**Background**

A regional education authority equips vocational schools and universities for courses in vehicle control. It buys by tender and needs a small car chassis that steers like a road car, with Ackermann geometry. Students add the battery, controller and sensors, and write the driving software. About 2,000 kits are needed a year.

**Goals**

- Carry 3 kg, centred over the controller.
- Reach 1.5 m/s on a level floor with that load, and climb a 1 in 20 ramp without overloading the drive.
- Turn within a 400 mm radius, measured at the middle of the rear axle, in both directions.
- Report the travel of the left and right driven wheels separately, in steps of 0.5 mm or finer.
- Survive a student blocking a front wheel now and then while the steering pushes at full force.
- Let a school change a wheel, a drive or the steering actuator with hand tools.

**Constraints**

- Storage tray: 270 mm long, 230 mm wide and 75 mm high, with the front wheels at any angle.
- At least 8 mm of ground clearance under load, for mat joints and cable covers.
- At most 1 kg without the students' equipment.
- Dry classrooms, 5 to 35 °C.
- The schools' controller fits four 3 mm holes on a 44.5 mm square. It can drive one or two 12 V motors and read their encoders, through six-pin connectors of 2.5 mm pitch rated at 3 A a pin. It has one servo-pulse output with three pins at 2.54 mm, supplied at 5 to 6.5 V and up to 3 A.
- Wheels must interchange with common model-car wheels: 12 mm hexagon drive and M4 screw.
- Purchase price of at most EUR 120 a kit before tax.

# The design

## What the classroom asks of the car

I take 0.87 kg for the car, so with its load it weighs (0.87 + 3) × 9.81 = 38 N. I centre the controller, and with it the load, 59 mm ahead of the rear axle on a 147 mm wheelbase, so the driven wheels carry the larger share. That puts about 15 N on the front axle and 23 N on the rear, including the car's own share. In a hard corner I let one wheel carry its whole axle load, with an equal force sideways at the floor, acting whichever way is worse.

The severest steering case is a blocked wheel with the actuator stalled.

## Design decisions

**1. One flat plate carries everything.** A folded tray would be stiffer, but it adds bends and makes the students' own mounting harder. The plate is 2 mm aluminium 5052, 240.5 mm long. With 30 N at the load point it bends with 30 × 59 × 88 / 147 = 1,060 N mm. Across the cross slots 84 mm of width remains, so the stress is 1,060 / 56 = 19 MPa. It sags about 0.4 mm. A 1 mm plate would sag eight times as much and tilt the kingpins. The price and the flat floor rule out suspension.

**2. Two gearmotors, no differential.** One motor would need a differential, its housing and axle bearings, and still two encoders. Two 12 V gearmotors of the 37 mm class fit end to end across the car, with 5.2 mm between their encoder magnets. Their shafts sit 7 mm below the gearbox centre, so the gearboxes clear the plate by 3.5 mm. A centred shaft at the same axle height would put them 3.5 mm below its top face.

**3. The ramp and the speed settle the 1:20 gearing.** I assume 3 % rolling resistance.

- Ramp: 38 × (0.05 + 0.03) × 0.0325 / 2 = 0.049 N m a wheel, against 0.065 rated and 0.3 stalled.
- Speed: 550 rpm free falls to about 516 rpm on the level, which gives 1.76 m/s on 65 mm tyres.

With the same motor, 1:10 would give only about 0.033 N m rated, and 1:30 about 1.2 m/s free.

**4. The rear wheels hang on the motor shafts.** Separate wheel bearings would cost two more housings. In the corner case the 6 mm shaft sees 23 × (19.5 + 32.5) = 1,200 N mm, or 56 MPa. The gearbox's bronze bush takes the load and will wear first. Each motor sits on a 2 mm steel L bracket whose foot lies under the plate. Steel is the cheap sheet, and the mass limit allows it.

**5. The servo lies down.** Standing on the plate, a standard servo with its arm and ball would reach about 77 mm above the floor. Laid with its shaft pointing aft, it leaves the tyres as the highest point, at 65 mm. A folded aluminium bracket holds it by its ears.

**6. Servo torque.** If the front tyres scrub over the floor instead of rolling, with a friction coefficient of 0.9, they need 15 × 0.9 × 0.0305 = 0.41 N m at the kingpins. Through a 27.5 mm knuckle arm and a 21 mm servo arm that is about 0.31 N m. The servo gives 1.5 N m at 5 V; a 0.2 N m micro servo would not do.

**7. Steering geometry.** A sloping drag link moves the right knuckle and a tie rod behind the axle moves the left. The knuckle arms trail 27.5 mm and lean 8.5 mm inward. The inner wheel turns 27 to 28° and the outer 23°, for servo limits of -30° and +40°. Perfect geometry would want about 21° outside, so the tyres scrub slightly at full lock.

**8. Kingpins held at both ends.** At +40° the link's lever about the servo shaft shrinks to 12.8 mm, so a stall at 1.96 N m pulls 1.96 / 0.0128 = 153 N. A 3 mm pin standing from the plate, with the link's ball 18.5 mm above the plate, would see more than 1,000 MPa. Each knuckle therefore turns on brass bushes between the plate and a small top plate on two posts.

**9. Glass-filled nylon knuckles.** Nominal bending in the arm is about 16 MPa in the stall case. Local peaks, with twist and corners, I estimate at under 90 MPa against a strength of 100 to 110 MPa. If that holds, the arm takes occasional stalls, not endless ones; the peaks must be worked out before release.

**10. Front wheels.** Two 5 × 10 × 4 mm bearings sit in each knuckle, with a 2.5 mm spacer between their inner rings. A stainless axle passes through them. The wheel's coupling locks into a groove in the axle, so the wheel can't pull off.

**11. Wheels.** ABS rims carry hollow rubber tyres over foam bands. Brass couplings give all four the same 12 mm hexagon.

**12. Travel sensing and wiring.** Thirteen magnet periods × 20 × 4 edges give 1,040 counts a turn, or 0.2 mm. Two Hall sensors on each encoder board lie under the magnet, 62.3° apart. That is two and a quarter periods, so their signals run a quarter period apart and show the direction too. Each encoder board's six-pin socket also carries its motor's current. A stalled motor draws 3.2 A through a connector rated at 3 A, and the brief promises no limit in the controller, so without a fuse a blocked car could overheat its motors and connectors. Each encoder board therefore has a self-resetting fuse in the motor's line. It holds 0.75 A at room temperature, less when warm, and it trips from 1.5 A. The motor's rated current is 0.36 A, but by the stall figures the ramp draws more, about 3.2 × 0.049 / 0.3 = 0.52 A. A start also draws 3.2 A, but that fades with a time constant of about 3.87 × 1.87 / (2 × 0.3 / 0.0325) = 0.4 s. The servo's 300 mm lead is wound round the bracket's front guard and tied.

## Making 2,000 a year

- Laser-cut aluminium: base plate, top plates, servo arm; the servo bracket is also bent. Kingpin holes are reamed and chamfered.
- Laser-cut steel with one bend: motor brackets.
- Injection moulded: 8,000 rims, 8,000 acetal ball ends and 4,000 knuckles a year, enough to share the tools' cost. Rims need side slides for the bead grooves; knuckles need side cores for the bearing seats.
- Turned: brass couplings, balls, bushes and spacers; stainless axles; the aluminium horn, whose spline is broached into an undercut.
- Cut and threaded: two M3 stainless link rods.
- Pressed and cured: tyres. Sawn from tube: foam bands.
- Etched and soldered: encoder boards.
- Bought: gearmotors, servo, bearings, posts, encoder magnets, Hall sensors, fuses, sockets, made-up cables and screws.

## Assembly and service

1. Bolt the servo to its bracket, then the bracket to the plate.
2. Fit the posts and lower pivot bushes.
3. Build both knuckles with bearings, axles and couplings. Join them with the tie rod, set for zero toe.
4. Lower this front axle onto the bushes. Add the lower pivot screws, upper bushes, top plates and upper pivot screws. Tighten the posts' upper screws last.
5. Fit the horn, then the servo arm with the drag link.
6. Solder the encoder boards to the motors. Fit magnets, brackets and couplings, and bolt the brackets' feet under the plate.
7. Fit the wheels, then stow and tie the lead. Lay the two encoder cables in the box.

A wheel comes off with one screw. A drive leaves with its bracket after four foot screws. The servo leaves with its bracket once the arm and the bracket's four screws are off.

## Check against the brief

- **3 kg payload:** met for static strength: 19 MPa in the plate against about 190 MPa yield, 56 MPa in the motor shafts against some 200 MPa for mild steel, and up to 15 × (13.6 + 32.5) / 4.6 = 150 MPa in the front axles' grooves against about 240 MPa. Fatigue at the grooves is still to be worked out. Wear of the gearboxes' bushes under this load is to be tested; if it is too fast, ball bearings must replace them.
- **1.5 m/s:** met by calculation, 1.76 m/s at 12 V.
- **Ramp:** met for torque, 0.049 of 0.065 N m. Heat isn't shown: the estimated 0.52 A exceeds the rated 0.36 A, so the maker's current curve is needed.
- **400 mm radius:** met, about 295 to 340 mm, depending on which front wheel governs.
- **0.5 mm travel steps:** met by calculation, 0.2 mm. Whether the Hall sensors read the magnet cleanly across their 0.8 mm gap is to be tested; if not, the magnet must sit closer.
- **Blocked wheel:** to be tested. The nylon arm and the servo bracket's ears have little margin. The link pulls 28 mm behind the ears; as plain cantilevers they see 153 × 28 / 48 × 10.5 / 6.3 = 150 MPa from that alone, against about 190 MPa yield. The full sum must come first, and thicker ears if it fails.
- **Hand tools:** met. Tyres are glued, so a worn one is changed with its rim. A motor is changed with its soldered encoder board.
- **Tray:** met; 240.5 mm long, 65 mm high, 191 mm wide straight and about 205 mm at full lock.
- **Ground clearance:** 10.8 mm unloaded under the foot screws; tyre sink under load is to be tested and must stay below 2.8 mm, or the foam be firmer.
- **1 kg:** met on the 0.87 kg estimate, or about 0.89 kg with the two loose cables; to be weighed.
- **Classroom climate:** to be tested. The motors and open encoder boards are unsealed, so they must stay dry.
- **Controller interfaces:** missed until the encoder cables can be wired. The hole pattern, encoder sockets and servo plug match. Two six-core cables, 200 mm long, go loose in the box to join the sockets to the controller, but the buyer has still to give the controller's pin order. The model doesn't have these cables. They and the fuses add to the price. By their ratings the fuses carry climbing and trip in a full stall; how soon they trip, and whether repeated starts or a long climb in a warm room trip them too, is to be tested. Below about 47 % throttle a stalled motor draws less than 1.5 A and may not trip its fuse, so the software must also stop a motor whose encoder stands still. The buyer has to be asked whether the controller can enforce that.
- **Wheel interchange:** met, 12 mm hexagon and M4.
- **EUR 120:** not costed; the parts list has to be priced first. The flat plate, stock motors and servo, unsuspended axles and moulded repeat parts serve it.

Two more points stay open. The software must keep the unequal servo limits, because a knuckle arm meets a post at 30°. Students write that software and the model has no stop for the servo arm, so one must be added, or the buyer asked to lock the limits in the controller. Play in the joints lets the left wheel move by an estimated 0.4° running straight and 0.6° at lock, before the servo's own backlash; this is to be tested, and closer ball seats would cut it.

design.py (build123d, millimetres) builds the pieces and their assembly, and ends with product, the parts list, where each made piece names the folder of its shop programs. Its other words: bodies: what moves as one, the first standing still; joins: how the copies of a body hold; joints: a tree, each at 0 in the pose drawn; loops: pins that close a linkage; couples: gears, screws, belts and cables; rolls: how it runs on the floor; cables: drawn only; order: each copy with the way it comes from, and how far; show: about six seconds of the product at work; along: threaded on before the wire is fixed; carries: the load of its use; yearly: how many are made in a year; spec: the ratings, loads, sizes and flows of such a product; drives: what moves each axis; tools: tool points with their payload. Part 1 of 2:

FILE: design.py
"""Mini Ackermann car chassis: a flat plate, two encoder gearmotors behind, servo steering in front."""
from functools import cache
from math import acos, atan, atan2, cos, degrees, dist, pi, radians, sin, sqrt, tan

from build123d import *


# Layout: x forward from the rear axle, y to the left, z up from the top of the base plate
SHEET = 2
WHEELBASE = 147
REAR_TRACK, FRONT_TRACK = 159, 163
REAR_AXLE_Z, FRONT_AXLE_Z = 15, 12
KINGPIN_Y = 51
M3, M3_CLEAR, M3_CORE, SLEEVE_BORE = 3, 3.2, 2.5, 3.1
M4, M4_CLEAR, M4_CORE = 4, 4.2, 3.3
DRAFT, DRILL_POINT, EDGE = 1, 0.3, 0.3

# Base plate
TAIL_X, NOSE_X = -35, 205.5
PLATE_HALF, WAIST_HALF, NOSE_HALF = 56, 41, 21
TAPER_X, WAIST_X, CHEEK_X = 72, 122, 192.5
LOBE_ROOT, LOBE_TIP_Y = 11, 63
TAIL_R, TAPER_R, LOBE_R, ROOT_R, NOSE_R = 3, 20, 6, 1.5, 10
WINDOW_X, WINDOW, WINDOW_R = 119.5, 30, 5
CROSS_X, CROSS_R, CROSS_SLOT = 59, 17, (14, 2.6)
BOARD_HOLE_PITCH, BOARD_HOLE_D = 44.5, 3
STRAP_ROWS_X, STRAP_PITCH, STRAP_SLOT = (26, 92), 20.5, (9, 3)
NOSE_SLOT_X, NOSE_SLOT = 199, (13, 3)
SPARE_M3 = [(-28, 49), (32.5, 45), (85.5, 45), (181.5, 32), (191.5, 32), (199, 22), (199, 15)]
SPARE_M4 = [(157.5, 35), (181.5, 23.5), (191.5, 24)]

# Motor bracket: its foot lies under the plate
MOTOR_FACE_Y = 57.5
MOTOR_BRACKET_W, MOTOR_BEND_R = 40, 1.5
FOOT_LENGTH, FOOT_R = 38, 3
FOOT_PITCH, FOOT_ROWS = 30, (8, 32.5)
BOSS_HOLE_D = 12.5

# Gearmotor, 37 mm class: six M3 on a 31 mm circle, 6 mm D shaft 7 mm off centre
GEARBOX_D, GEARBOX_L = 37, 22
GEARBOX_WALL, GEARBOX_FRONT, GEARBOX_BACK = 1, 4, 2
GEARBOX_PCD, SHAFT_OFFSET = 31, 7
BOSS_D, BOSS_L, OUT_BUSH_D, OUT_BUSH_IN = 12, 2.5, 9, 6
SHAFT_D, SHAFT_FLAT, SHAFT_L, FLAT_L, SPIGOT_D = 6, 5.5, 15.5, 11, 3
CLIP_D, CLIP_T = 8, 0.5
GEAR_PIN_D, GEAR_SPACER_D, FIRST_PIN_ANGLE = 2, 3.2, 120
# Gear stages: module, teeth of pinion and wheel, and the z of their two faces
DRIVE_STAGES = [(0.4, 12, 30, -19.5, -16.5), (0.4, 12, 32, -16, -12.5), (0.5, 12, 36, -12, -6.2)]  # 1:20
RUN, FLOAT = 0.04, 0.1  # play of a journal, across and along
PIN_FLOOR = 0.5  # wall behind the end of a gear pin
CAN_D, CAN_L, CAP_L = 33, 22.5, 2.5
CAN_WALL, CAN_R, CAN_BOSS_D, ROTOR_BUSH_D, ROTOR_BUSH_L = 1, 0.8, 7, 4.5, 3
CAP_PLUG, CAP_BOSS_D, CAP_HOLLOW_D, BRUSH = 2.5, 6, 27, (1.5, 13, 3)
CAP_RELIEF, RELIEF_WALL = (2.5, 15.4, 2.8), 0.8  # 1 mm of room under the socket's solder tails
CAP_KEY, CAP_LUG, CAP_LUG_ANGLES, MOTOR_CLOCKS = 2, (3.5, 0.8), (-90, -45, 45, 90, 180), (207, 153)
CAN_BAND, CAN_STEP, CAN_DENT, CAN_DENT_Z, CAN_DENT_ANGLE = 5.5, 0.15, (0.5, 1.5, 1.5), -24.5, -30
ROTOR_SHAFT_D, ROTOR_D, STACK_Z, STACK_L, COMMUTATOR_D = 2, 23, -31.5, 9, 5.5
POLES, POLE_W, POLE_SHOE, POLE_GAP = 3, 3.5, 1.5, 2.5
COIL_FROM, COIL_TO, COIL_T = 4, 8.5, 3
FIELD_GAP, FIELD_ARC, FIELD_L = 0.5, 130, 13
TERMINAL_R, TERMINAL = 13, (2, 0.5, 3)

# Encoder
BOARD_D, BOARD_T, BOARD_BORE, TERMINAL_HOLE = 32, 1.6, 6.2, 2.3
MAGNET_D, MAGNET_T, MAGNET_GAP = 14, 4.5, 1.8
MAGNET_PRESS = 0.1  # the rubber binder takes this stretch
SOCKET, SOCKET_CHEEK, SOCKET_WALL = (7, 17.4, 6.1), (4.5, 1.2, 3.5), 0.8  # JST S6B-XH-A-1: six pins, side entry
SOCKET_BACK, SOCKET_KEY = 2, 1.2
PIN_SETBACK, PIN_PITCH, PIN_SQUARE, PIN_HOLE, PIN_L, PIN_TAIL = 7.6, 2.5, 0.64, 1, 6.8, 3.4
SENSOR, SENSOR_LEG, SENSOR_LEG_Y, SENSOR_R, POLE_PAIRS = (1.3, 2.9, 1), (1.2, 0.4, 0.15), 0.95, 5.8, 13  # SOT-23
FUSE, FUSE_X = (3.2, 4.5, 1), -11.5  # size 1812

# Wheel: 12 mm hexagon drive with an M4 screw
TYRE_D, TYRE_W, TYRE_TUCK = 65, 26, 0.3
TYRE_WALL, BEAD_STRETCH, LIP_PLAY, RIB_PLAY = 2.3, 0.6, 0.4, 1
CROWN_HALF, CROWN_DROP, SIDEWALL_R = 9, 0.6, 28.2
TREAD_PITCHES, TREAD_DEPTH = 24, 0.8
RING_GROOVES = [(0, 0.4, 0.2), (2.1, 1.1, TREAD_DEPTH), (7.3, 0.6, 0.5)]  # from the middle, width, depth
SWEPT_GROOVE = [(-1.4, 13.5), (-0.3, 8.6), (1.6, 5.6), (6.2, 3.1), (6.2, 3.7), (2.4, 6.3), (0.7, 8.9), (-0.4, 13.5)]
SHOULDER_GROOVE = [(-1.2, 13.5), (-0.3, 8.2), (0.7, 8.2), (-0.2, 13.5)]
RIM_D, RIM_W, LIP_T, RIM_MOUTH_D, RIM_EDGE, RIM_TAPER = 52.5, 28, 1.5, 47, 0.4, 0.1
SEAT_D, BEAD_W, RIB_D, RIM_WALL = 48, 3, 51, 1.7
SPOKES, SPOKE_ROOT_Z = 7, 8
SPOKE_ROWS = [(4.8, 2.8, -1, 1.4, 3, 0.7), (8.5, 8, -1, 1.6, 3.6, 0.9), (12.5, RIM_W / 2, 4.5, 2, 4.2, 1.3), (16, RIM_W / 2, 7, 4.6, 5.3, 0.3), (23.7, RIM_W / 2, SPOKE_ROOT_Z, 5.6, 6.2, 0.3)]  # radius, top, back, crest, width, bevel
SPOKE_POCKET = (14, 22, 2, 12)  # from, to, width, floor
HUB_T, HUB_FACE_D, HUB_STEP, HUB_SLOPE = 3, 10, 1, 20
HUB_WALL, SOCKET_DEPTH, HEX_PLAY = 1.8, 5, 0.15
FOAM_D, FOAM_BORE, FOAM_W = 59, 47, 16  # a band that is stretched over the rim and fills the room between its ribs

# Couplings
HEX_AF, HEX_L, COUPLING_D, COUPLING_L = 12, 6, 11.8, 18
SET_SCREW_Z = 6
COUPLING_BORE_L = 12.2

# Knuckle, measured from the kingpin; bearings MR105, 5 x 10 x 4
BEARING_BORE, BEARING_D, BEARING_W, RACE_D = 5, 10, 4, 7
BARREL_D, BARREL_IN, BARREL_R, PILLAR_D = 15, -2, 0.6, 8
BEARING_GAP, WEB_BORE, RECESS_D = 2.5, 8.8, 10.4
SEAT_PLAY, SEAT_PRESS, SEAT_RIBS, SEAT_RIB_R = 0.1, 0.16, 6, 0.4  # crush ribs grip each bearing
ARM_BACK, ARM_IN, ARM_T, ARM_W = 27.5, 8.5, 6, 7.5
ARM_PAD = 3.5
ARM_ROWS = [(-18, -10.2, -1, 6.2), (-12, -8.2, 3.5, 8), (-4, -1.2, 12, 9.5)]  # x, inner and outer flank, thickness; the inner flank meets the rear post at 30 degrees of lock
ARM_POCKET, ARM_POCKET_R, ARM_WEB, ARM_ROOT_R = [(-18, -6.4), (-13, -5.4), (-9, -1.7), (-9, 3.4)], 1, 4, 1
SPARE_PITCH, SPARE_D = 4.5, 2
AXLE_HEAD_D, AXLE_HEAD_T, AXLE_KEY, AXLE_KEY_DEPTH = 8, 2.8, 3, 2
COLLAR_D, COLLAR_T, AXLE_L, AXLE_PLAY = 6.5, 0.4, 22, 0.02
AXLE_GROOVE_D, AXLE_GROOVE_W, SPACER_BORE = 3.6, 3.2, 5.1
POST_AF, POST_L, POST_PITCH, POST_Y = 4.7, 24, 11, 35
POST_THREAD, POST_DRILL = 7.5, 9.5
TOP_PLATE_R = 4.6
BUSH_D, BUSH_FLANGE_D, BUSH_FLANGE_T, BUSH_L, KINGPIN_FLOAT = 4.5, 7.5, 0.5, 2.7, 0.3
BUSH_PLAY, BUSH_SPIGOT = 0.08, 1  # the play lets a kingpin lean 2 degrees without binding

# Standard servo, 40.4 x 20 mm: ears on 48 x 10, 25-tooth spline
SERVO_X, SERVO_Z, OUTPUT_Y = 153, 14.5, 10
SERVO_L, SERVO_W, SERVO_CORNER = 40.4, 20, 1
SERVO_BOTTOM, SERVO_SEAM, SERVO_SHOULDER, SERVO_DECK, SERVO_BOSS = -26.5, -20.5, 7.5, 11.3, 14.2
SERVO_RAMP, SERVO_BOSS_D = 5, 13
EAR_SPAN, EAR_T, EAR_W, EAR_HOLES = 55, 2.5, 19, (48, 10)
EYELET_D, EYELET_FLANGE_D, EYELET_FLANGE_T = 4.1, 6.5, 0.4
CASE_SCREWS, CASE_NOTCH = (35.8, 15.6), (4.4, 3)
CASE_SEAM, CASE_R, GROMMET_L, GROMMET_WALL = 0.2, 0.6, 4, 1
M2, M2_CLEAR, CASE_SCREW_L, CASE_SCREW_GRIP, CASE_POST_D = 2, 2.1, 28, 5, 3.6
SERVO_WALL, SERVO_PIN_D, PIN_BOSS_D = 1.2, 1.5, 3
SERVO_STAGES = [(0.25, 12, 60, 0.3, 1.5), (0.3, 12, 48, 1.8, 3.4), (0.3, 12, 48, 3.7, 5.9), (0.4, 12, 38, 6.2, 9.6)]  # 1:253
SERVO_BEARING, POT_SHAFT_D, POT = (6, 10, 3), 2.4, (11, 11, 6)
POT_LEG_X, POT_LEG_D = -4, 0.8
SERVO_MOTOR_D, SERVO_MOTOR_L, SERVO_MOTOR_BOSS, SERVO_ROTOR = 15.5, 17, 4, (10, 13.5)
SERVO_BOARD, SERVO_BOARD_AT, SERVO_CHIP, CHIP_PITCH = (14, 17, 1), (1.5, 0, -14), (5, 4, 1.5), 8
SPLINE_TEETH, SPLINE_D, SPLINE_ROOT_D, SPLINE_TOP, SPLINE_THREAD = 25, 5.9, 5.44, 18.5, 6

# Servo lead, its plug (three sockets at 2.54 mm) and its tie
LEAD_Z, WIRE_D, MOTOR_WIRE_D = -22.8, 1.5, 0.8
PLUG, PLUG_PITCH, PLUG_SOCKET, PLUG_WINDOW = (14, 2.6, 7.9), 2.54, (10, 1, 1), (3, 0.8, 1.5)
PLUG_AT, PLUG_TURN = (193, 41, 16), 80
TIE_AT, TIE_BORE, TIE_W, TIE_T = (190.5, 23, 16), 6.6, 4, 0.8

# Servo bracket, measured from the servo's ears
CRADLE_L, CRADLE_BEND_R, CRADLE_HALF, CRADLE_GAP_HALF = 33, 2, 30, 20.5
CRADLE_EAR_H, WING_L, CRADLE_R = 25, 23.5, 3
CRADLE_RELIEF = 1
CRADLE_BOLTS_X, CRADLE_BOLTS_Y = (9.5, 19), 25.5
GUARD_HALF, GUARD_H, GUARD_HOLE_Z, GUARD_PITCH, GUARD_HOLE_D = 21.5, 27, 13.5, 7.2, 3

# Horn and arm
HORN_D, HORN_T, HORN_HUB_D, HORN_PCD = 20.5, 3, 9, 14
HORN_FLOOR, HORN_SOCKET, SPLINE_PLAY = 1.5, 4, 0.06
HORN_MOUTH_D, UNDERCUT_D, UNDERCUT_W = 6.4, 6.8, 0.8  # the spline's lead-in, and the groove that its broach runs out in
ARM_RADIUS, ARM_TIP_R, ARM_BORE = 21, 4.5, 6.5

# Ball joints and rods
BALL_D, BALL_NECK_D = 7, 5
DRAG_BALL_L, TIE_BALL_L = 7, 6  # the drag link slopes, so its ball has a neck under the nut too
BALL_FOOT, BALL_FLANGE_D, BALL_FLANGE_T = 3.5, 6.8, 0.5
BALL_PLAY = 0.03  # a snug seat, since all four add to the steering's play
STUD_AF, STUD_HEX_T, STUD_FOOT, STUD_L = 6, 2.5, 5.5, 6
STUD_KEY, STUD_KEY_DEPTH = 2, 2
EYE_D, EYE_T, EYE_SEAT, EYE_CROWN = 11.5, 3.4, 2.2, 0.5
END_FLARE_X, END_FLARE = 2.5, (9.9, 3)
END_L, END_NECK_X, END_SHANK_D, END_AF, END_HEX_L = 24, 10, 5.8, 6, 7
END_BORE_L, END_THREAD_L = 17, 12.5
DRAG_ROD_L, TIE_ROD_L, ROD_THREAD_L = 30, 60, 12
SERVO_RANGE = (-30, 40)  # the inner wheel turns 27 to 28 degrees, the outer 23

# Fasteners: ISO 7045 screws (thread, length, finish), thread-forming screws, ISO 4032 and ISO 10511 nuts, ISO 7089 and DIN 127 washers
BLACK, BRIGHT = "blackened steel", "zinc steel"
SCREWS = {"Gearbox screw": (M3, 5, BRIGHT), "Foot screw": (M3, 8, BLACK), "Coupling screw": (M3, 5, BRIGHT), "Post screw": (M3, 8, BLACK),
          "Bracket screw": (M3, 8, BLACK), "Ear screw": (M3, 10, BLACK), "Horn screw": (M3, 6, BRIGHT), "Arm screw": (M3, 5, BRIGHT)}
WHEEL_SCREW_L = 10
PIVOT_SCREW_L, SHORT_LINK_SCREW_L, LONG_LINK_SCREW_L, PLASTIC_PITCH = 10, 12, 25, 1.34  # the link screws' low heads clear the plate
BUTTON_HEAD, BUTTON_KEY = (5.7, 1.65), 2
PAN_HEADS, PITCHES = {M2: (3.6, 1.5), M3: (5.6, 2.4), M4: (8, 3.1)}, {M2: 0.4, M3: 0.5, M4: 0.7}
NUT_AF, NUT_T, LOCK_NUT_T = 5.5, 2.4, 4
WASHER, SPRING_WASHER = (4.3, 9, 0.8), (4.1, 7.6, 0.9)
# Metal threads without a lock nut or spring washer take medium thread locker, which is not drawn
# The screws in the knuckles form their own threads in cored holes, and the nylon's grip on their flanks locks them.

# Sizes that follow
RAKE = degrees(atan((REAR_AXLE_Z - FRONT_AXLE_Z) / WHEELBASE))
MOTOR_Z = REAR_AXLE_Z + SHAFT_OFFSET
CAN_END = -GEARBOX_L - CAN_L
CAP_END = CAN_END - CAP_L
MAGNET_Z = CAP_END - BOARD_T - MAGNET_GAP
CAP_BUSH_Z = CAN_END - ROTOR_BUSH_L
SOCKET_X, PIN_X = (BOARD_D - SOCKET[0]) / 2, BOARD_D / 2 - PIN_SETBACK
PIN_TOP = SERVO_DECK - PIN_FLOOR
BARREL_OUT = FRONT_TRACK / 2 - COUPLING_L - KINGPIN_Y
INNER_BEARING = BARREL_OUT - 2 * BEARING_W - BEARING_GAP
AXLE_GROOVE_Z = BARREL_OUT - INNER_BEARING + SET_SCREW_Z
KNUCKLE_HALF = POST_L / 2 - BUSH_FLANGE_T - KINGPIN_FLOAT / 2
NECK_Z = sqrt(BALL_D ** 2 - BALL_NECK_D ** 2) / 2
BEAD_OUT = RIM_W / 2 - LIP_T
BEAD_IN = BEAD_OUT - BEAD_W
LOW = (Align.CENTER, Align.CENTER, Align.MIN)
HIGH = (Align.CENTER, Align.CENTER, Align.MAX)


def polar(r, angle):
    return (r * cos(radians(angle)), r * sin(radians(angle)))


def both_sides(points):
    return [(x, side * y) for x, y in points for side in (-1, 1)]


def bearing_of(a, b):
    return degrees(atan2(b[1] - a[1], b[0] - a[0]))


def drum(d, z0, z1, at=(0, 0), mode=Mode.ADD):
    """A cylinder along z, in the part that is being built."""
    with Locations((*at, (z0 + z1) / 2)):
        Cylinder(d / 2, abs(z1 - z0), mode=mode)


def lathe_section(*points):
    """A closed (radius, z) outline, to be revolved about z."""
    with BuildSketch(Plane.XZ) as section:
        Polygon(*points, align=None)
    return section.sketch


def hexagon(across_flats, z):
    with BuildSketch(Plane.XY.offset(z)) as outline:
        RegularPolygon(across_flats / 2, 6, major_radius=False)
    return outline.sketch


def key_socket(across_flats, depth, z, inward):
    """A broached hexagon socket in the face at z; its pilot goes deeper, for the chips."""
    extrude(hexagon(across_flats, z), inward * depth, mode=Mode.SUBTRACT)
    r, floor = across_flats / 2 - 0.01, z + inward * (depth + EDGE)
    revolve(lathe_section((0, z), (r, z), (r, floor), (0, floor + inward * DRILL_POINT * across_flats)), Axis.Z, mode=Mode.SUBTRACT)


def corners(sketch, points):
    return [v for v in sketch.vertices() if any(dist((v.X, v.Y), p) < 0.01 for p in points)]


# ---------------------------------------------------------------- sheet pieces

KINGPINS = both_sides([(WHEELBASE, KINGPIN_Y)])
POSTS = both_sides([(WHEELBASE + way * POST_PITCH / 2, POST_Y) for way in (-1, 1)])
FOOT_BOLTS = both_sides([(way * FOOT_PITCH / 2, MOTOR_FACE_Y - row) for way in (-1, 1) for row in FOOT_ROWS])
CRADLE_BOLTS = both_sides([(SERVO_X + x, CRADLE_BOLTS_Y) for x in CRADLE_BOLTS_X])
EAR_BOLTS = [(y * EAR_HOLES[0] / 2, SERVO_Z + z * EAR_HOLES[1] / 2) for y in (-1, 1) for z in (-1, 1)]
GEARBOX_BOLTS = [polar(GEARBOX_PCD / 2, 60 * k) for k in range(6)]
GUARD_HOLES = [((k - 2.5) * GUARD_PITCH, GUARD_HOLE_Z) for k in range(6)] + [(y * GUARD_PITCH, GUARD_HOLE_Z + z * GUARD_PITCH) for z in (1, -1) for y in (-1.5, 1.5)]
SHAFT_AT = (0, -SHAFT_OFFSET)


def make_base_plate():
    edge = [(TAIL_X, PLATE_HALF, TAIL_R), (TAPER_X, PLATE_HALF, TAPER_R), (WAIST_X, WAIST_HALF, TAPER_R),
            (WHEELBASE - LOBE_ROOT, WAIST_HALF, ROOT_R), (WHEELBASE, LOBE_TIP_Y, LOBE_R), (WHEELBASE + LOBE_ROOT, WAIST_HALF, ROOT_R),
            (CHEEK_X, WAIST_HALF, NOSE_R), (NOSE_X, NOSE_HALF, NOSE_R)]
    with BuildPart() as plate:
        with BuildSketch() as outline:
            Polygon(*[(x, -y) for x, y, _ in edge], *[(x, y) for x, y, _ in edge[::-1]], align=None)
            for x, y, radius in edge:
                fillet(corners(outline, both_sides([(x, y)])), radius)
            with Locations((WINDOW_X, 0)):
                RectangleRounded(WINDOW, WINDOW, WINDOW_R, mode=Mode.SUBTRACT)
            with Locations((CROSS_X, 0)):
                with PolarLocations(CROSS_R, 4):
                    SlotOverall(*CROSS_SLOT, mode=Mode.SUBTRACT)
                with GridLocations(BOARD_HOLE_PITCH, BOARD_HOLE_PITCH, 2, 2):
                    Circle(BOARD_HOLE_D / 2, mode=Mode.SUBTRACT)
            with Locations(*[(x, k * STRAP_PITCH) for x in STRAP_ROWS_X for k in (-1, 0, 1)]):
                SlotOverall(*STRAP_SLOT, rotation=90, mode=Mode.SUBTRACT)
            with Locations((NOSE_SLOT_X, 0)):
                SlotOverall(*NOSE_SLOT, rotation=90, mode=Mode.SUBTRACT)
            for d, places in ((M3_CLEAR, POSTS + FOOT_BOLTS + CRADLE_BOLTS + both_sides(SPARE_M3)), (M4_CLEAR, both_sides(SPARE_M4)), (BUSH_D, KINGPINS)):
                with Locations(*places):
                    Circle(d / 2, mode=Mode.SUBTRACT)
        extrude(amount=-SHEET)
        with Locations(*KINGPINS):
            Cone(BUSH_D / 2, BUSH_D / 2 + EDGE, EDGE, align=HIGH, mode=Mode.SUBTRACT)
    return plate.part


def make_top_plate():
    posts = [(way * POST_PITCH / 2, POST_Y - KINGPIN_Y) for way in (-1, 1)]
    with BuildPart() as plate:
        with BuildSketch():
            Polygon(*posts, (0, 0), align=None)
            offset(amount=TOP_PLATE_R)
            Circle(BUSH_D / 2, mode=Mode.SUBTRACT)
            with Locations(*posts):
                Circle(M3_CLEAR / 2, mode=Mode.SUBTRACT)
        extrude(amount=SHEET)
        Cone(BUSH_D / 2 + EDGE, BUSH_D / 2, EDGE, align=LOW, mode=Mode.SUBTRACT)
    return plate.part


def make_servo_arm():
    lean = degrees(acos((HORN_D / 2 - ARM_TIP_R) / ARM_RADIUS))
    (x0, y0), (x1, y1) = polar(HORN_D / 2, 90 - lean), polar(ARM_TIP_R, 90 - lean)
    with BuildPart() as arm:
        with BuildSketch():
            with BuildLine():
                ThreePointArc((-x0, y0), (0, -HORN_D / 2), (x0, y0))
                Line((x0, y0), (x1, ARM_RADIUS + y1))
                ThreePointArc((x1, ARM_RADIUS + y1), (0, ARM_RADIUS + ARM_TIP_R), (-x1, ARM_RADIUS + y1))
                Line((-x1, ARM_RADIUS + y1), (-x0, y0))
            make_face()
            Circle(ARM_BORE / 2, mode=Mode.SUBTRACT)
            with Locations((0, ARM_RADIUS), (HORN_PCD / 2, 0), (-HORN_PCD / 2, 0)):
                Circle(M3_CLEAR / 2, mode=Mode.SUBTRACT)
        extrude(amount=SHEET)
    return arm.part


def make_motor_bracket():
    """Origin in the middle of the gearbox's face, z outboard, y up."""
    seat, half = -MOTOR_Z - SHEET, MOTOR_BRACKET_W / 2
    with BuildPart() as bracket:
        with BuildSketch(Plane.YZ) as side:
            Polygon((half, 0), (half, SHEET), (seat - SHEET, SHEET), (seat - SHEET, -FOOT_LENGTH), (seat, -FOOT_LENGTH), (seat, 0), align=None)
            fillet(corners(side, [(seat, 0)]), MOTOR_BEND_R)
            fillet(corners(side, [(seat - SHEET, SHEET)]), MOTOR_BEND_R + SHEET)
        extrude(amount=half, both=True)
        fillet(bracket.edges().filter_by(Axis.Y).group_by(Axis.Z)[0], FOOT_R)
        with BuildSketch():
            Rectangle(MOTOR_BRACKET_W, half, align=(Align.CENTER, Align.MIN))
            Circle(half, mode=Mode.SUBTRACT)
            with Locations(*GEARBOX_BOLTS):
                Circle(M3_CLEAR / 2)
            with Locations(SHAFT_AT):
                Circle(BOSS_HOLE_D / 2)
        extrude(amount=SHEET, mode=Mode.SUBTRACT)
        with BuildSketch(Plane.XZ.offset(-seat)):
            with Locations(*[(way * FOOT_PITCH / 2, -row) for way in (-1, 1) for row in FOOT_ROWS]):
                Circle(M3_CLEAR / 2)
        extrude(amount=SHEET, mode=Mode.SUBTRACT)
    return bracket.part


def make_servo_bracket():
    """A cradle: two ears for the servo behind, a perforated guard in front."""
    bend = SHEET + CRADLE_BEND_R
    with BuildPart() as bracket:
        with BuildSketch() as base:
            half = [(bend + CRADLE_RELIEF, CRADLE_GAP_HALF), (bend, CRADLE_GAP_HALF), (bend, CRADLE_HALF), (WING_L, CRADLE_HALF), (WING_L, GUARD_HALF), (CRADLE_L - bend, GUARD_HALF)]
            Polygon(*[(x, -y) for x, y in half], *half[::-1], align=None)
            fillet(corners(base, both_sides([(WING_L, CRADLE_HALF)])), CRADLE_R)
            fillet(corners(base, both_sides([(WING_L, GUARD_HALF)])), SHEET / 2)
            with Locations(*both_sides([(x, CRADLE_BOLTS_Y) for x in CRADLE_BOLTS_X])):
                Circle(M3_CLEAR / 2, mode=Mode.SUBTRACT)
        extrude(amount=SHEET)
        ends = bracket.faces().filter_by(Axis.X).group_by(Axis.X)
        for face in ends[0]:
            revolve(face, Axis((bend, 0, bend), (0, 1, 0)), 90)
        revolve(ends[-1], Axis((CRADLE_L - bend, 0, bend), (0, -1, 0)), 90)
        with BuildSketch(Plane.YZ) as ears:
            with Locations(*[(side * (CRADLE_HALF + CRADLE_GAP_HALF) / 2, (bend + CRADLE_EAR_H) / 2) for side in (-1, 1)]):
                Rectangle(CRADLE_HALF - CRADLE_GAP_HALF, CRADLE_EAR_H - bend)
            fillet(corners(ears, [(side * CRADLE_HALF, CRADLE_EAR_H) for side in (-1, 1)]), CRADLE_R)
            with Locations(*EAR_BOLTS):
                Circle(M3_CLEAR / 2, mode=Mode.SUBTRACT)
        extrude(amount=SHEET)
        with BuildSketch(Plane.YZ.offset(CRADLE_L - SHEET)) as guard:
            with Locations((0, (bend + GUARD_H) / 2)):
                Rectangle(2 * GUARD_HALF, GUARD_H - bend)
            fillet(guard.vertices().group_by(Axis.Y)[-1], CRADLE_R)
            with Locations(*GUARD_HOLES):
                Circle(GUARD_HOLE_D / 2, mode=Mode.SUBTRACT)
        extrude(amount=SHEET)
    return bracket.part


# ---------------------------------------------------------------- turned pieces

def make_pivot_bush():
    """Piloted in the knuckle by its spigot and clamped by the pivot screw, it turns in the plate; its flange is the thrust face."""
    with BuildPart() as bush:
        drum(BUSH_D - BUSH_PLAY, -BUSH_SPIGOT, BUSH_FLANGE_T + BUSH_L)
        chamfer(bush.edges().filter_by(GeomType.CIRCLE), EDGE)
        drum(BUSH_FLANGE_D, 0, BUSH_FLANGE_T)
        drum(SLEEVE_BORE, -BUSH_SPIGOT, BUSH_FLANGE_T + BUSH_L, mode=Mode.SUBTRACT)
    return bush.part


def make_bearing_spacer():
    """Holds the inner rings as far apart as the knuckle's web holds the outer ones."""
    with BuildPart() as spacer:
        drum(COLLAR_D, 0, BEARING_GAP)
        drum(SPACER_BORE, 0, BEARING_GAP, mode=Mode.SUBTRACT)
    return spacer.part


def coupling(bore, collar):
    """Round body with a tapped cross hole, 12 mm hexagon for the wheel, M4 for the wheel screw."""
    corner, hex_z = HEX_AF / sqrt(3) + FLOAT, COUPLING_L - HEX_L
    with BuildPart() as hub:
        extrude(hexagon(HEX_AF, 0), COUPLING_L)
        nose = [(COLLAR_D / 2, 0), (COLLAR_D / 2, collar)] if collar else []
        revolve(lathe_section((bore / 2 + EDGE, 0), *nose, (COUPLING_D / 2 - EDGE, collar), (COUPLING_D / 2, collar + EDGE), (COUPLING_D / 2, hex_z),
                              (corner, hex_z), (corner, COUPLING_L - (corner - COUPLING_D / 2) / 2), (COUPLING_D / 2, COUPLING_L), (M4 / 2, COUPLING_L),
                              (M4 / 2, COUPLING_BORE_L + DRILL_POINT * (bore - M4)), (bore / 2, COUPLING_BORE_L), (bore / 2, EDGE)), Axis.Z, mode=Mode.INTERSECT)
        with Locations((0, 0, SET_SCREW_Z)):
            Cylinder(M3 / 2, HEX_AF, rotation=(90, 0, 0), mode=Mode.SUBTRACT)
    return hub.part


def make_rear_coupling():
    return coupling(SHAFT_D, 0)


def make_front_coupling():
    """Its collar bears on the outer bearing's inner ring only."""
    return coupling(BEARING_BORE, COLLAR_T)


def make_stub_axle():
    """Origin on the shoulder that bears on the inner bearing. The coupling's screws stand in the groove, so the wheel can't pull off."""
    r, head, top = (BEARING_BORE - AXLE_PLAY) / 2, AXLE_HEAD_D / 2, -COLLAR_T - AXLE_HEAD_T
    with BuildPart() as axle:
        revolve(lathe_section((0, top), (head - EDGE, top), (head, top + EDGE), (head, -COLLAR_T), (COLLAR_D / 2, -COLLAR_T), (COLLAR_D / 2, 0),
                              (r, 0), (r, AXLE_L - EDGE), (r - EDGE, AXLE_L), (0, AXLE_L)), Axis.Z)
        with BuildSketch(Plane.XZ):
            with Locations((AXLE_GROOVE_D / 2, AXLE_GROOVE_Z)):
                Rectangle(r, AXLE_GROOVE_W, align=(Align.MIN, Align.CENTER))
        revolve(axis=Axis.Z, mode=Mode.SUBTRACT)
        key_socket(AXLE_KEY, AXLE_KEY_DEPTH, top, 1)
    return axle.part


def spline_points(play=0):
    step = 360 / SPLINE_TEETH
    return [polar((d + play) / 2, step * (k + part)) for k in range(SPLINE_TEETH) for d, part in ((SPLINE_ROOT_D, -0.4), (SPLINE_D, -0.1), (SPLINE_D, 0.1), (SPLINE_ROOT_D, 0.4))]


def make_horn():
    """Origin on the end of the servo's spline."""
    with BuildPart() as horn:
        drum(HORN_D, HORN_FLOOR - HORN_T, HORN_FLOOR)
        chamfer(horn.edges().filter_by(GeomType.CIRCLE), EDGE)
        drum(HORN_HUB_D, -HORN_SOCKET, 0)
        with BuildSketch():
            Polygon(*spline_points(SPLINE_PLAY), align=None)
        extrude(amount=-HORN_SOCKET, mode=Mode.SUBTRACT)
        drum(UNDERCUT_D, -UNDERCUT_W, 0, mode=Mode.SUBTRACT)
        revolve(lathe_section((0, -HORN_SOCKET), (HORN_MOUTH_D / 2, -HORN_SOCKET), (0, HORN_MOUTH_D / 2 - HORN_SOCKET)), Axis.Z, mode=Mode.SUBTRACT)
        drum(M3_CLEAR, 0, HORN_FLOOR, mode=Mode.SUBTRACT)
        with PolarLocations(HORN_PCD / 2, 4):
            Cylinder(M3 / 2, 2 * HORN_T, mode=Mode.SUBTRACT)
    return horn.part


def bored_ball(length):
    """Its flange spreads the screw's load on the knuckle's nylon."""
    bore, neck, flange, top, step = SLEEVE_BORE / 2, BALL_NECK_D / 2, BALL_FLANGE_D / 2, length - BALL_FOOT, BALL_FLANGE_T - BALL_FOOT
    with BuildPart() as ball:
        with BuildSketch(Plane.XZ):
            with BuildLine():
                ThreePointArc((neck, -NECK_Z), (BALL_D / 2, 0), (neck, NECK_Z))
                Polyline((neck, NECK_Z), (neck, top), (bore, top), (bore, -BALL_FOOT), (flange, -BALL_FOOT), (flange, step), (neck, step), (neck, -NECK_Z))
            make_face()
        revolve(axis=Axis.Z)
    return ball.part


def make_drag_ball():
    return bored_ball(DRAG_BALL_L)


def make_tie_ball():
    return bored_ball(TIE_BALL_L)


def make_ball_stud():
    """A ball on a hexagon collar, with an M3 shank; a key in the ball holds it against the nut, with the link on or off."""
    neck, shank, tip = BALL_NECK_D / 2, M3 / 2, -STUD_FOOT - STUD_L
    with BuildPart() as stud:
        with BuildSketch(Plane.XZ):
            with BuildLine():
                ThreePointArc((neck, -NECK_Z), (BALL_D / 2, 0), (neck, NECK_Z))
                Polyline((neck, NECK_Z), (0, NECK_Z), (0, tip), (shank - EDGE, tip), (shank, tip + EDGE), (shank, -STUD_FOOT), (neck, -STUD_FOOT), (neck, -NECK_Z))
            make_face()
        revolve(axis=Axis.Z)
        extrude(hexagon(STUD_AF, -STUD_FOOT), STUD_HEX_T)
        key_socket(STUD_KEY, STUD_KEY_DEPTH, NECK_Z, -1)
    return stud.part


def link_rod(length):
    """M3 right-hand at both ends: the rod's turning leaves the link's length alone, and an end turns only when it is off its ball."""
    with BuildPart() as rod:
        Cylinder(M3 / 2, length, rotation=(0, 90, 0))
        chamfer(rod.edges().filter_by(GeomType.CIRCLE), EDGE)
    return rod.part


def make_drag_rod():
    return link_rod(DRAG_ROD_L)


def make_tie_rod():
    return link_rod(TIE_ROD_L)


# ---------------------------------------------------------------- moulded pieces

def make_ball_end(rod_hole=M3):
    """The ball snaps into the eye's seat; the shank points along x."""
    seat = (BALL_D + BALL_PLAY) / 2
    mouth, lead, face = sqrt(seat ** 2 - (EYE_SEAT / 2) ** 2), (EYE_T - EYE_SEAT) / 2, EYE_D / 2 - EYE_CROWN
    with BuildPart() as end:
        with BuildSketch(Plane.XZ):
            with BuildLine():
                Polyline((face, EYE_T / 2), (0, EYE_T / 2), (0, -EYE_T / 2), (face, -EYE_T / 2))
                ThreePointArc((face, -EYE_T / 2), (EYE_D / 2, 0), (face, EYE_T / 2))
            make_face()
        revolve(axis=Axis.Z)
        with BuildSketch(Plane.YZ.offset(END_FLARE_X)):
            Ellipse(END_FLARE[0] / 2, END_FLARE[1] / 2)
        with BuildSketch(Plane.YZ.offset(END_NECK_X)):
            Circle(END_SHANK_D / 2)
        loft()
        with BuildSketch(Plane.YZ.offset(END_NECK_X)):
            Circle(END_SHANK_D / 2)
        extrude(amount=END_L - END_HEX_L - END_NECK_X)
        with BuildSketch(Plane.YZ.offset(END_L)):
            RegularPolygon(END_AF / 2, 6, major_radius=False)
        extrude(amount=-END_HEX_L)
        with BuildSketch(Plane.XZ):
            with BuildLine():
                Polyline((mouth, EYE_SEAT / 2), (mouth + 2 * lead, EYE_T / 2 + lead), (0, EYE_T / 2 + lead), (0, -EYE_T / 2 - lead), (mouth + 2 * lead, -EYE_T / 2 - lead), (mouth, -EYE_SEAT / 2))
                ThreePointArc((mouth, -EYE_SEAT / 2), (seat, 0), (mouth, EYE_SEAT / 2))
            make_face()
        revolve(axis=Axis.Z, mode=Mode.SUBTRACT)
        with Locations(Plane.YZ.offset(END_L)):
            Cylinder(M3_CORE / 2, END_BORE_L, align=HIGH, mode=Mode.SUBTRACT)
            Cylinder(rod_hole / 2, END_THREAD_L, align=HIGH, mode=Mode.SUBTRACT)
    return end.part


def knuckle_bore():
    """Recess for the axle's head, two ribbed bearing seats with lead-ins, and the web between them."""
    seat, web, slope = (BEARING_D - SEAT_PRESS) / 2, WEB_BORE / 2, tan(radians(DRAFT))
    inner, outer = INNER_BEARING + BEARING_W, BARREL_OUT - BEARING_W
    with BuildPart() as bore:
        with BuildSketch():
            Polygon((0, -PILLAR_D), (RECESS_D / 2 + slope * PILLAR_D, -PILLAR_D), (RECESS_D / 2, INNER_BEARING), (seat, INNER_BEARING + EDGE), (seat, inner),
                    (web + slope * BEARING_GAP, inner), (web, outer), (seat, outer), (seat, BARREL_OUT - EDGE), (seat + EDGE, BARREL_OUT), (0, BARREL_OUT), align=None)
        revolve(axis=Axis.Y)
        with BuildSketch(Plane.XZ.offset(-INNER_BEARING), Plane.XZ.offset(-outer)):
            Circle((BEARING_D + SEAT_PLAY) / 2)
            with PolarLocations(seat + SEAT_RIB_R, SEAT_RIBS):
                Circle(SEAT_RIB_R, mode=Mode.SUBTRACT)
        extrude(amount=-BEARING_W)
    return bore.part


def make_knuckle():
    """Origin where the kingpin crosses the axle, y outboard; turned over, it serves the other side. The arm trails inward for the Ackermann angles and flares into the barrel."""
    outboard = Plane(origin=(0, 0, 0), x_dir=(1, 0, 0), z_dir=(0, 1, 0))
    eye, spare = (-ARM_BACK, -ARM_IN), (SPARE_PITCH - ARM_BACK, -ARM_IN)
    pad = [(x, -ARM_IN - ARM_W / 2, ARM_W / 2 - ARM_IN, ARM_T) for x in (-ARM_BACK, ARM_PAD - ARM_BACK)]
    seat, floor = BUSH_D / 2, KNUCKLE_HALF - BUSH_SPIGOT - FLOAT
    with BuildPart() as knuckle:
        with Locations(outboard.offset(BARREL_IN)):
            Cylinder(BARREL_D / 2, BARREL_OUT - BARREL_IN, align=LOW)
        fillet(knuckle.edges().group_by(Axis.Y)[-1], BARREL_R)
        for x, inner, outer, thickness in pad + ARM_ROWS:
            face, lean = thickness / 2, thickness / 2 * tan(radians(DRAFT))
            with BuildSketch(Plane.YZ.offset(x)):
                Polygon((inner, 0), (inner + lean, -face), (outer - lean, -face), (outer, 0), (outer - lean, face), (inner + lean, face), align=None)
        loft(ruled=True)
        fillet(knuckle.edges(Select.NEW).filter_by_position(Axis.Y, 0, BARREL_OUT), ARM_ROOT_R)
        with BuildSketch():
            Circle(PILLAR_D / 2)
        extrude(amount=KNUCKLE_HALF, both=True, taper=DRAFT)
        fillet(knuckle.edges().filter_by(GeomType.CIRCLE).filter_by_position(Axis.X, PILLAR_D / 2, BARREL_D).filter_by_position(Axis.Y, BARREL_IN - FLOAT, BARREL_IN + FLOAT), BARREL_R)
        with BuildSketch():
            with Locations(eye):
                Circle(ARM_W / 2)
        extrude(amount=ARM_T / 2, both=True, taper=DRAFT)
        for way in (-1, 1):
            with BuildSketch(Plane.XY.offset(way * ARM_WEB / 2)) as pocket:
                Polygon(*ARM_POCKET, align=None)
                fillet(pocket.vertices(), ARM_POCKET_R)
            extrude(amount=way * ARM_T, taper=-DRAFT, mode=Mode.SUBTRACT)
            revolve(lathe_section(*[(r, way * z) for r, z in ((0, floor), (seat, floor), (seat, KNUCKLE_HALF - EDGE), (seat + EDGE, KNUCKLE_HALF), (0, KNUCKLE_HALF))]), Axis.Z, mode=Mode.SUBTRACT)
        add(knuckle_bore(), mode=Mode.SUBTRACT)
        drum(M3_CORE, -KNUCKLE_HALF, KNUCKLE_HALF, mode=Mode.SUBTRACT)
        drum(M3_CORE, -ARM_T, ARM_T, eye, Mode.SUBTRACT)
        drum(SPARE_D, -ARM_T, ARM_T, spare, Mode.SUBTRACT)
    return knuckle.part


def spoke_pockets():
    """The hollows in the backs of the spokes."""
    start, end, width, floor = SPOKE_POCKET
    with BuildPart() as pockets:
        with BuildSketch():
            with PolarLocations((start + end) / 2, SPOKES, start_angle=-90):
                SlotOverall(end - start, width + 2 * floor * tan(radians(DRAFT)))
        extrude(amount=floor, taper=DRAFT)
    return pockets.part


def make_rim():
    """Origin on the floor of the hexagon socket, in the wheel's middle plane; z outboard."""
    half, seat, slope = RIM_W / 2, SEAT_D / 2, tan(radians(DRAFT / 2))
    bore = seat - RIM_WALL
    side = [(seat, BEAD_IN - LIP_T), (RIB_D / 2, BEAD_IN - LIP_T + RIM_EDGE), (RIB_D / 2, BEAD_IN - RIM_TAPER), (seat, BEAD_IN),
            (seat, BEAD_OUT), (RIM_D / 2, BEAD_OUT + RIM_TAPER), (RIM_D / 2, half - RIM_EDGE), (RIM_D / 2 - RIM_EDGE, half)]
    with BuildPart() as spoke:
        for r, top, back, crest, width, bevel in SPOKE_ROWS:
            with BuildSketch(Plane.YZ.offset(r)):
                shoulder = width / 2 - (top - bevel - back) * tan(radians(1.5 * DRAFT))
                Polygon((-width / 2, back), (width / 2, back), (shoulder, top - bevel), (crest / 2, top), (-crest / 2, top), (-shoulder, top - bevel), align=None)
        loft(ruled=True)
    with BuildPart() as rim:
        revolve(lathe_section(*[(r, -z) for r, z in side[::-1]], *side, (RIM_MOUTH_D / 2, half), (RIM_MOUTH_D / 2 - RIM_TAPER, half - RIM_EDGE), (bore + RIM_TAPER, half - 2 * RIM_EDGE),
                              (bore, SPOKE_ROOT_Z), (bore + (half + SPOKE_ROOT_Z) * slope, 1 - half), (RIM_MOUTH_D / 2, -half)), Axis.Z)
        extrude(hexagon(HEX_AF + 2 * HUB_WALL, -HUB_STEP), SOCKET_DEPTH - HUB_STEP, dir=(0, 0, -1), taper=DRAFT)
        extrude(hexagon(HEX_AF + 2 * HUB_WALL, -HUB_STEP), HUB_T, taper=HUB_SLOPE)
        with Locations((0, 0, HUB_T - HUB_STEP)):
            Cone(HUB_FACE_D / 2 + HUB_STEP, HUB_FACE_D / 2, HUB_STEP, align=LOW)
        with PolarLocations(0, SPOKES, start_angle=-90):
            add(spoke.part)
        add(spoke_pockets(), mode=Mode.SUBTRACT)
        extrude(hexagon(HEX_AF + HEX_PLAY, 0), -SOCKET_DEPTH, taper=-DRAFT / 2, mode=Mode.SUBTRACT)
        drum(M4_CLEAR, 0, HUB_T, mode=Mode.SUBTRACT)
    return rim.part


def tyre_section(inset):
    """The tyre's outside, or a surface that lies inset under it, closed toward the axis."""
    crown, wall = TYRE_D / 2 - inset, TYRE_W / 2 - inset
    with BuildSketch(Plane.XZ) as section:
        with BuildLine():
            top = ThreePointArc((crown - CROWN_DROP, -CROWN_HALF + inset / 8), (crown, 0), (crown - CROWN_DROP, CROWN_HALF - inset / 8))
            for way, end in ((-1, 0), (1, 1)):
                TangentArc(top @ end, (SIDEWALL_R, way * wall), tangent=way * (top % end))
                Polyline((SIDEWALL_R, way * wall), (RIM_D / 2, way * (wall - TYRE_TUCK)), (0, way * (wall - TYRE_TUCK)), (0, 0))
        make_face()
    return section.sketch


def tyre_room():
    """The inside of the tyre, with the opening between its beads."""
    with BuildPart() as room:
        revolve(tyre_section(TYRE_WALL), Axis.Z)
        for way in (-1, 1):
            drum(RIB_D + RIB_PLAY, way * BEAD_IN, way * TYRE_W, mode=Mode.SUBTRACT)
        drum(SEAT_D - BEAD_STRETCH, -TYRE_W / 2, TYRE_W / 2)
    return room.part


@cache
def make_tyre():
    """A hollow road tyre with a directional tread; its beads are stretched into the rim's grooves and glued."""
    pitch = 360 / TREAD_PITCHES
    with BuildPart() as grooves:
        for side, stagger in ((1, 0), (-1, pitch / 2)):
            for shape, turn in ((SWEPT_GROOVE, 0), (SHOULDER_GROOVE, pitch / 2)):
                points = [(u, side * v) for u, v in shape]
                with BuildSketch(Plane(polar(TYRE_D / 2 + 1, stagger + turn), x_dir=polar(1, stagger + turn + 90), z_dir=polar(1, stagger + turn))):
                    with BuildLine():
                        half = len(points) // 2
                        Spline(*points[:half])
                        Line(points[half - 1], points[half])
                        Spline(*points[half:])
                        Line(points[-1], points[0])
                    make_face()
                extrude(amount=SIDEWALL_R - TYRE_D / 2)
        revolve(tyre_section(TREAD_DEPTH), Axis.Z, mode=Mode.SUBTRACT)
    with BuildPart() as tyre:
        revolve(tyre_section(0), Axis.Z)
        add(tyre_room(), mode=Mode.SUBTRACT)
        for way in (-1, 1):
            drum(RIM_D + LIP_PLAY, way * BEAD_OUT, way * TYRE_W, mode=Mode.SUBTRACT)
            for z, width, depth in RING_GROOVES:
                floor = TYRE_D / 2 - CROWN_DROP * (z / CROWN_HALF) ** 2 - depth
                with BuildSketch(Plane.XZ):
                    with Locations((floor, way * z)):
                        Rectangle(TYRE_WALL, width, align=(Align.MIN, Align.CENTER))
                revolve(axis=Axis.Z, mode=Mode.SUBTRACT)
        with PolarLocations(0, TREAD_PITCHES, start_angle=1):
            add(grooves.part, mode=Mode.SUBTRACT)
    return tyre.part


def make_foam_insert():
    with BuildPart() as foam:
        drum(FOAM_D, -FOAM_W / 2, FOAM_W / 2)
        drum(FOAM_BORE, -FOAM_W / 2, FOAM_W / 2, mode=Mode.SUBTRACT)
    return foam.part


# ---------------------------------------------------------------- encoder

SOCKET_PINS = [(PIN_X, (k - 2.5) * PIN_PITCH) for k in range(6)]
TERMINALS = [(0, -TERMINAL_R), (0, TERMINAL_R)]
SENSOR_ANGLES = [180 + side * 2.25 * 180 / POLE_PAIRS for side in (-1, 1)]  # two and a quarter magnet periods apart


def make_encoder_board():
    with BuildPart() as board:
        with BuildSketch():
            Circle(BOARD_D / 2)
            for d, places in ((BOARD_BORE, [(0, 0)]), (TERMINAL_HOLE, TERMINALS), (PIN_HOLE, SOCKET_PINS)):
                with Locations(*places):
                    Circle(d / 2, mode=Mode.SUBTRACT)
        extrude(amount=BOARD_T)
    return board.part


def make_encoder_socket():
    depth, width, height = SOCKET
    with BuildPart() as socket:
        with Locations((SOCKET_X, 0, 0)):
            Box(*SOCKET, align=LOW)
        with Locations((SOCKET_X + SOCKET_BACK, 0, height / 2)):
            Box(depth, width - 2 * SOCKET_WALL, height - 2 * SOCKET_WALL, mode=Mode.SUBTRACT)
        with Locations(*[(SOCKET_X + SOCKET_BACK, y, height) for _, y in (SOCKET_PINS[0], SOCKET_PINS[-1])]):
            Box(depth, SOCKET_KEY, 2 * SOCKET_WALL, mode=Mode.SUBTRACT)
        with Locations(*both_sides([(SOCKET_X - (depth + SOCKET_CHEEK[0]) / 2, (width - SOCKET_CHEEK[1]) / 2)])):
            Box(*SOCKET_CHEEK, align=LOW)
        with Locations(*[(*at, (height + PIN_SQUARE) / 2) for at in SOCKET_PINS]):
            Box(PIN_SQUARE, PIN_SQUARE, (height + PIN_SQUARE) / 2 + PIN_TAIL, align=HIGH)
            Box(PIN_L, PIN_SQUARE, PIN_SQUARE, align=(Align.MIN, Align.CENTER, Align.MAX))
    return socket.part


def make_hall_sensor():
    """Origin on the board, x away from the rotor's shaft."""
    reach = SENSOR_LEG[0] / 2
    with BuildPart() as sensor:
        Box(*SENSOR, align=LOW)
        with Locations((reach, 0, 0), (-reach, -SENSOR_LEG_Y, 0), (-reach, SENSOR_LEG_Y, 0)):
            Box(*SENSOR_LEG, align=LOW)
    return sensor.part


def make_motor_fuse():
    """Self-resetting, between the socket's pin 1 and the motor's terminal."""
    with BuildPart() as fuse:
        Box(*FUSE, align=LOW)
    return fuse.part


def make_encoder_magnet():
    """Pushed on until it is flush with the shaft's end, which sets its gap to the sensors."""
    with BuildPart() as magnet:
        drum(MAGNET_D, -MAGNET_T, 0)
        drum(ROTOR_SHAFT_D - MAGNET_PRESS, -MAGNET_T, 0, mode=Mode.SUBTRACT)
        chamfer(magnet.edges().filter_by(GeomType.CIRCLE), EDGE)
    return magnet.part


# ---------------------------------------------------------------- spur gears of the bought units

def centres(stage):
    return stage[0] * (stage[1] + stage[2]) / 2


def gear_outline(module, teeth, angle, z):
    """20 degree involute teeth with backlash, one of them pointing along angle."""
    pitch = module * teeth / 2
    base, root, tip = pitch * cos(radians(20)), pitch - 1.25 * module, pitch + module
    start = max(base, root)

    def flank(r, tooth, way):
        involute = lambda a: tan(a) - a
        half = (pi / 2 - 0.1) / teeth + involute(radians(20)) - involute(acos(base / max(r, base)))
        return polar(r, angle + 360 * tooth / teeth + way * degrees(half))

    with BuildSketch(Plane.XY.offset(z)) as outline:
        edges = []
        for k in range(teeth):
            for way in (-1, 1):
                edges.append(Edge.make_three_point_arc(*[flank(r, k, way) for r in (start, (start + tip) / 2, tip)]))
                if root < base:
                    edges.append(Edge.make_line(flank(root, k, way), flank(base, k, way)))
            edges += [Edge.make_line(flank(tip, k, -1), flank(tip, k, 1)), Edge.make_line(flank(root, k, 1), flank(root, k + 1, -1))]
        make_face(edges)
    return outline.sketch


def pinion(stage, toward):
    module, teeth, _, z0, z1 = stage
    extrude(gear_outline(module, teeth, toward, z0), z1 - z0, dir=(0, 0, 1))


def wheel(stage, toward):
    module, _, teeth, z0, z1 = stage
    extrude(gear_outline(module, teeth, toward + 180 / teeth, z0), z1 - z0, dir=(0, 0, 1))


def compound_gear(stages, axes, k, bore):
    """The wheel of stage k - 1 and the pinion of stage k, on axis k."""
    with BuildPart() as gear:
        wheel(stages[k - 1], bearing_of(axes[k], axes[k - 1]))
        pinion(stages[k], bearing_of(axes[k], axes[k + 1]))
        drum(stages[k][0] * (stages[k][1] - 3), stages[k - 1][4], stages[k][3])
        drum(bore + RUN, stages[k - 1][3], stages[k][4], mode=Mode.SUBTRACT)
    return gear.part


# ---------------------------------------------------------------- gearmotor: origin in its face, z outboard

FIRST_PIN = polar(centres(DRIVE_STAGES[0]), FIRST_PIN_ANGLE)
SPAN, SECOND, THIRD = dist(SHAFT_AT, FIRST_PIN), centres(DRIVE_STAGES[1]), centres(DRIVE_STAGES[2])
SWING = polar(THIRD, bearing_of(SHAFT_AT, FIRST_PIN) - degrees(acos((SPAN ** 2 + THIRD ** 2 - SECOND ** 2) / (2 * SPAN * THIRD))))
DRIVE_AXES = [(0, 0), FIRST_PIN, (SWING[0], SWING[1] - SHAFT_OFFSET), SHAFT_AT]
BACK_Z = GEARBOX_BACK - GEARBOX_L


def make_gearbox_case():
    with BuildPart() as case:
        drum(GEARBOX_D, -GEARBOX_L, 0)
        chamfer(case.edges().group_by(Axis.Z)[-1], EDGE)
        drum(GEARBOX_D - 2 * GEARBOX_WALL, BACK_Z, -GEARBOX_FRONT, mode=Mode.SUBTRACT)
        drum(GEARBOX_D - GEARBOX_WALL, -GEARBOX_L, BACK_Z, mode=Mode.SUBTRACT)
        drum(BOSS_D, -GEARBOX_FRONT, BOSS_L, SHAFT_AT)
        drum(OUT_BUSH_D, -GEARBOX_FRONT, BOSS_L, SHAFT_AT, Mode.SUBTRACT)
        for at in GEARBOX_BOLTS:
            drum(M3, -GEARBOX_FRONT, 0, at, Mode.SUBTRACT)
        for k in (1, 2):
            drum(GEAR_SPACER_D, DRIVE_STAGES[k][4] + FLOAT, -GEARBOX_FRONT, DRIVE_AXES[k])
            drum(GEAR_PIN_D, DRIVE_STAGES[k][4], -GEARBOX_FRONT + 2 * PIN_FLOOR, DRIVE_AXES[k], Mode.SUBTRACT)
    return case.part

def make_gearbox_back():
    """The rear plate, with the two gear pins and their spacers."""
    with BuildPart() as back:
        drum(GEARBOX_D - GEARBOX_WALL, -GEARBOX_L, BACK_Z)
        for k in (1, 2):
            drum(GEAR_SPACER_D, BACK_Z, DRIVE_STAGES[k - 1][3] - FLOAT, DRIVE_AXES[k])
            drum(GEAR_PIN_D, BACK_Z, -GEARBOX_FRONT + PIN_FLOOR, DRIVE_AXES[k])
        drum(CAN_BOSS_D, -GEARBOX_L, BACK_Z, mode=Mode.SUBTRACT)
        drum(SPIGOT_D + RUN, -GEARBOX_L, BACK_Z, SHAFT_AT, Mode.SUBTRACT)
    return back.part


def make_output_bush():
    with BuildPart() as bush:
        drum(OUT_BUSH_D, -OUT_BUSH_IN, BOSS_L)
        drum(SHAFT_D + RUN, -OUT_BUSH_IN, BOSS_L, mode=Mode.SUBTRACT)
    return bush.part


def make_output_shaft():
    with BuildPart() as shaft:
        drum(SHAFT_D - AXLE_PLAY, DRIVE_STAGES[2][3], SHAFT_L)
        chamfer(shaft.edges().group_by(Axis.Z)[-1], EDGE)
        wheel(DRIVE_STAGES[2], bearing_of(SHAFT_AT, DRIVE_AXES[2]))
        drum(SPIGOT_D + 1, BACK_Z + FLOAT, DRIVE_STAGES[2][3])
        drum(SPIGOT_D, -GEARBOX_L + EDGE, BACK_Z + FLOAT)
        drum(CLIP_D, BOSS_L + FLOAT, BOSS_L + FLOAT + CLIP_T)  # retaining ring
        with Locations((0, SHAFT_FLAT, SHAFT_L)):
            Box(SHAFT_D, SHAFT_D, FLAT_L, align=HIGH, mode=Mode.SUBTRACT)
    return shaft.part


def make_first_gear():
    return compound_gear(DRIVE_STAGES, DRIVE_AXES, 1, GEAR_PIN_D)


def make_second_gear():
    return compound_gear(DRIVE_STAGES, DRIVE_AXES, 2, GEAR_PIN_D)


def cap_keys(mode):
    """The key and the lugs by which the brush cap sits in the can's rim."""
    with Locations((CAN_D / 2, 0, CAN_END)):
        Box(4 * CAN_WALL, CAP_KEY, CAP_PLUG, align=LOW, mode=mode)
    with Locations(*[Rot(0, 0, angle) * Pos(CAN_D / 2, 0, CAN_END) for angle in CAP_LUG_ANGLES]):
        Box(4 * CAN_WALL, *CAP_LUG, align=LOW, mode=mode)


def make_motor_can():
    with BuildPart() as can:
        drum(CAN_D - 2 * CAN_STEP, CAN_END, -GEARBOX_L)
        fillet(can.edges().group_by(Axis.Z)[-1], CAN_R)
        drum(CAN_D, CAN_END, CAN_END + CAN_BAND)
        drum(CAN_D - 2 * CAN_WALL, CAN_END, -GEARBOX_L - CAN_WALL, mode=Mode.SUBTRACT)
        drum(CAN_BOSS_D, -GEARBOX_L - CAN_WALL, BACK_Z)
        drum(ROTOR_BUSH_D, -GEARBOX_L - CAN_WALL, BACK_Z, mode=Mode.SUBTRACT)
        cap_keys(Mode.SUBTRACT)
        with Locations(Rot(0, 0, CAN_DENT_ANGLE) * Pos((CAN_D - CAN_DENT[0]) / 2, 0, CAN_DENT_Z)):
            Box(*CAN_DENT, mode=Mode.SUBTRACT)
    return can.part


def make_field_magnet():
    with BuildPart() as magnet:
        inner, outer = ROTOR_D / 2 + FIELD_GAP, CAN_D / 2 - CAN_WALL
        revolve(lathe_section((inner, -FIELD_L / 2), (outer, -FIELD_L / 2), (outer, FIELD_L / 2), (inner, FIELD_L / 2)), Axis.Z, FIELD_ARC)
    return magnet.part


def make_brush_cap():
    """With the two brush leaves, a pilot for the encoder board and a pocket for its solder tails."""
    with BuildPart() as cap:
        drum(CAN_D, CAP_END, CAN_END)
        drum(CAN_D - 2 * CAN_WALL, CAN_END, CAN_END + CAP_PLUG)
        cap_keys(Mode.ADD)
        drum(CAN_D, CAP_END, CAN_END + CAP_PLUG, mode=Mode.INTERSECT)
        drum(CAP_HOLLOW_D, CAN_END, CAN_END + CAP_PLUG, mode=Mode.SUBTRACT)
        drum(CAP_BOSS_D, CAP_END - BOARD_T, CAP_END)
        drum(ROTOR_BUSH_D, CAP_BUSH_Z, CAN_END, mode=Mode.SUBTRACT)
        drum(ROTOR_SHAFT_D + 0.5, CAP_END - BOARD_T, CAP_END, mode=Mode.SUBTRACT)
        with Locations((0, 0, CAN_END)):
            with PolarLocations(COMMUTATOR_D / 2 + RUN, 2):
                Box(*BRUSH, align=(Align.MIN, Align.CENTER, Align.MIN))
        with Locations(*[(*at, CAP_END) for at in TERMINALS]):
            Box(*TERMINAL[:2], CAP_L, align=LOW, mode=Mode.SUBTRACT)
        with Locations((PIN_X, 0, CAP_END)):
            Box(CAP_RELIEF[0] + 2 * RELIEF_WALL, CAP_RELIEF[1] + RELIEF_WALL, CAP_RELIEF[2] + RELIEF_WALL, align=LOW)
            Box(*CAP_RELIEF, align=LOW, mode=Mode.SUBTRACT)
    return cap.part


def make_motor_terminal():
    """Origin in the brush cap's outer face."""
    width, thickness, height = TERMINAL
    with BuildPart() as terminal:
        with Locations((0, 0, CAP_L)):
            Box(width, thickness, CAP_L + height, align=HIGH)
        fillet(terminal.edges().filter_by(Axis.Y).group_by(Axis.Z)[0], width / 3)
    return terminal.part


def make_rotor_bush():
    with BuildPart() as bush:
        drum(ROTOR_BUSH_D, 0, ROTOR_BUSH_L)
        drum(ROTOR_SHAFT_D + RUN, 0, ROTOR_BUSH_L, mode=Mode.SUBTRACT)
    return bush.part
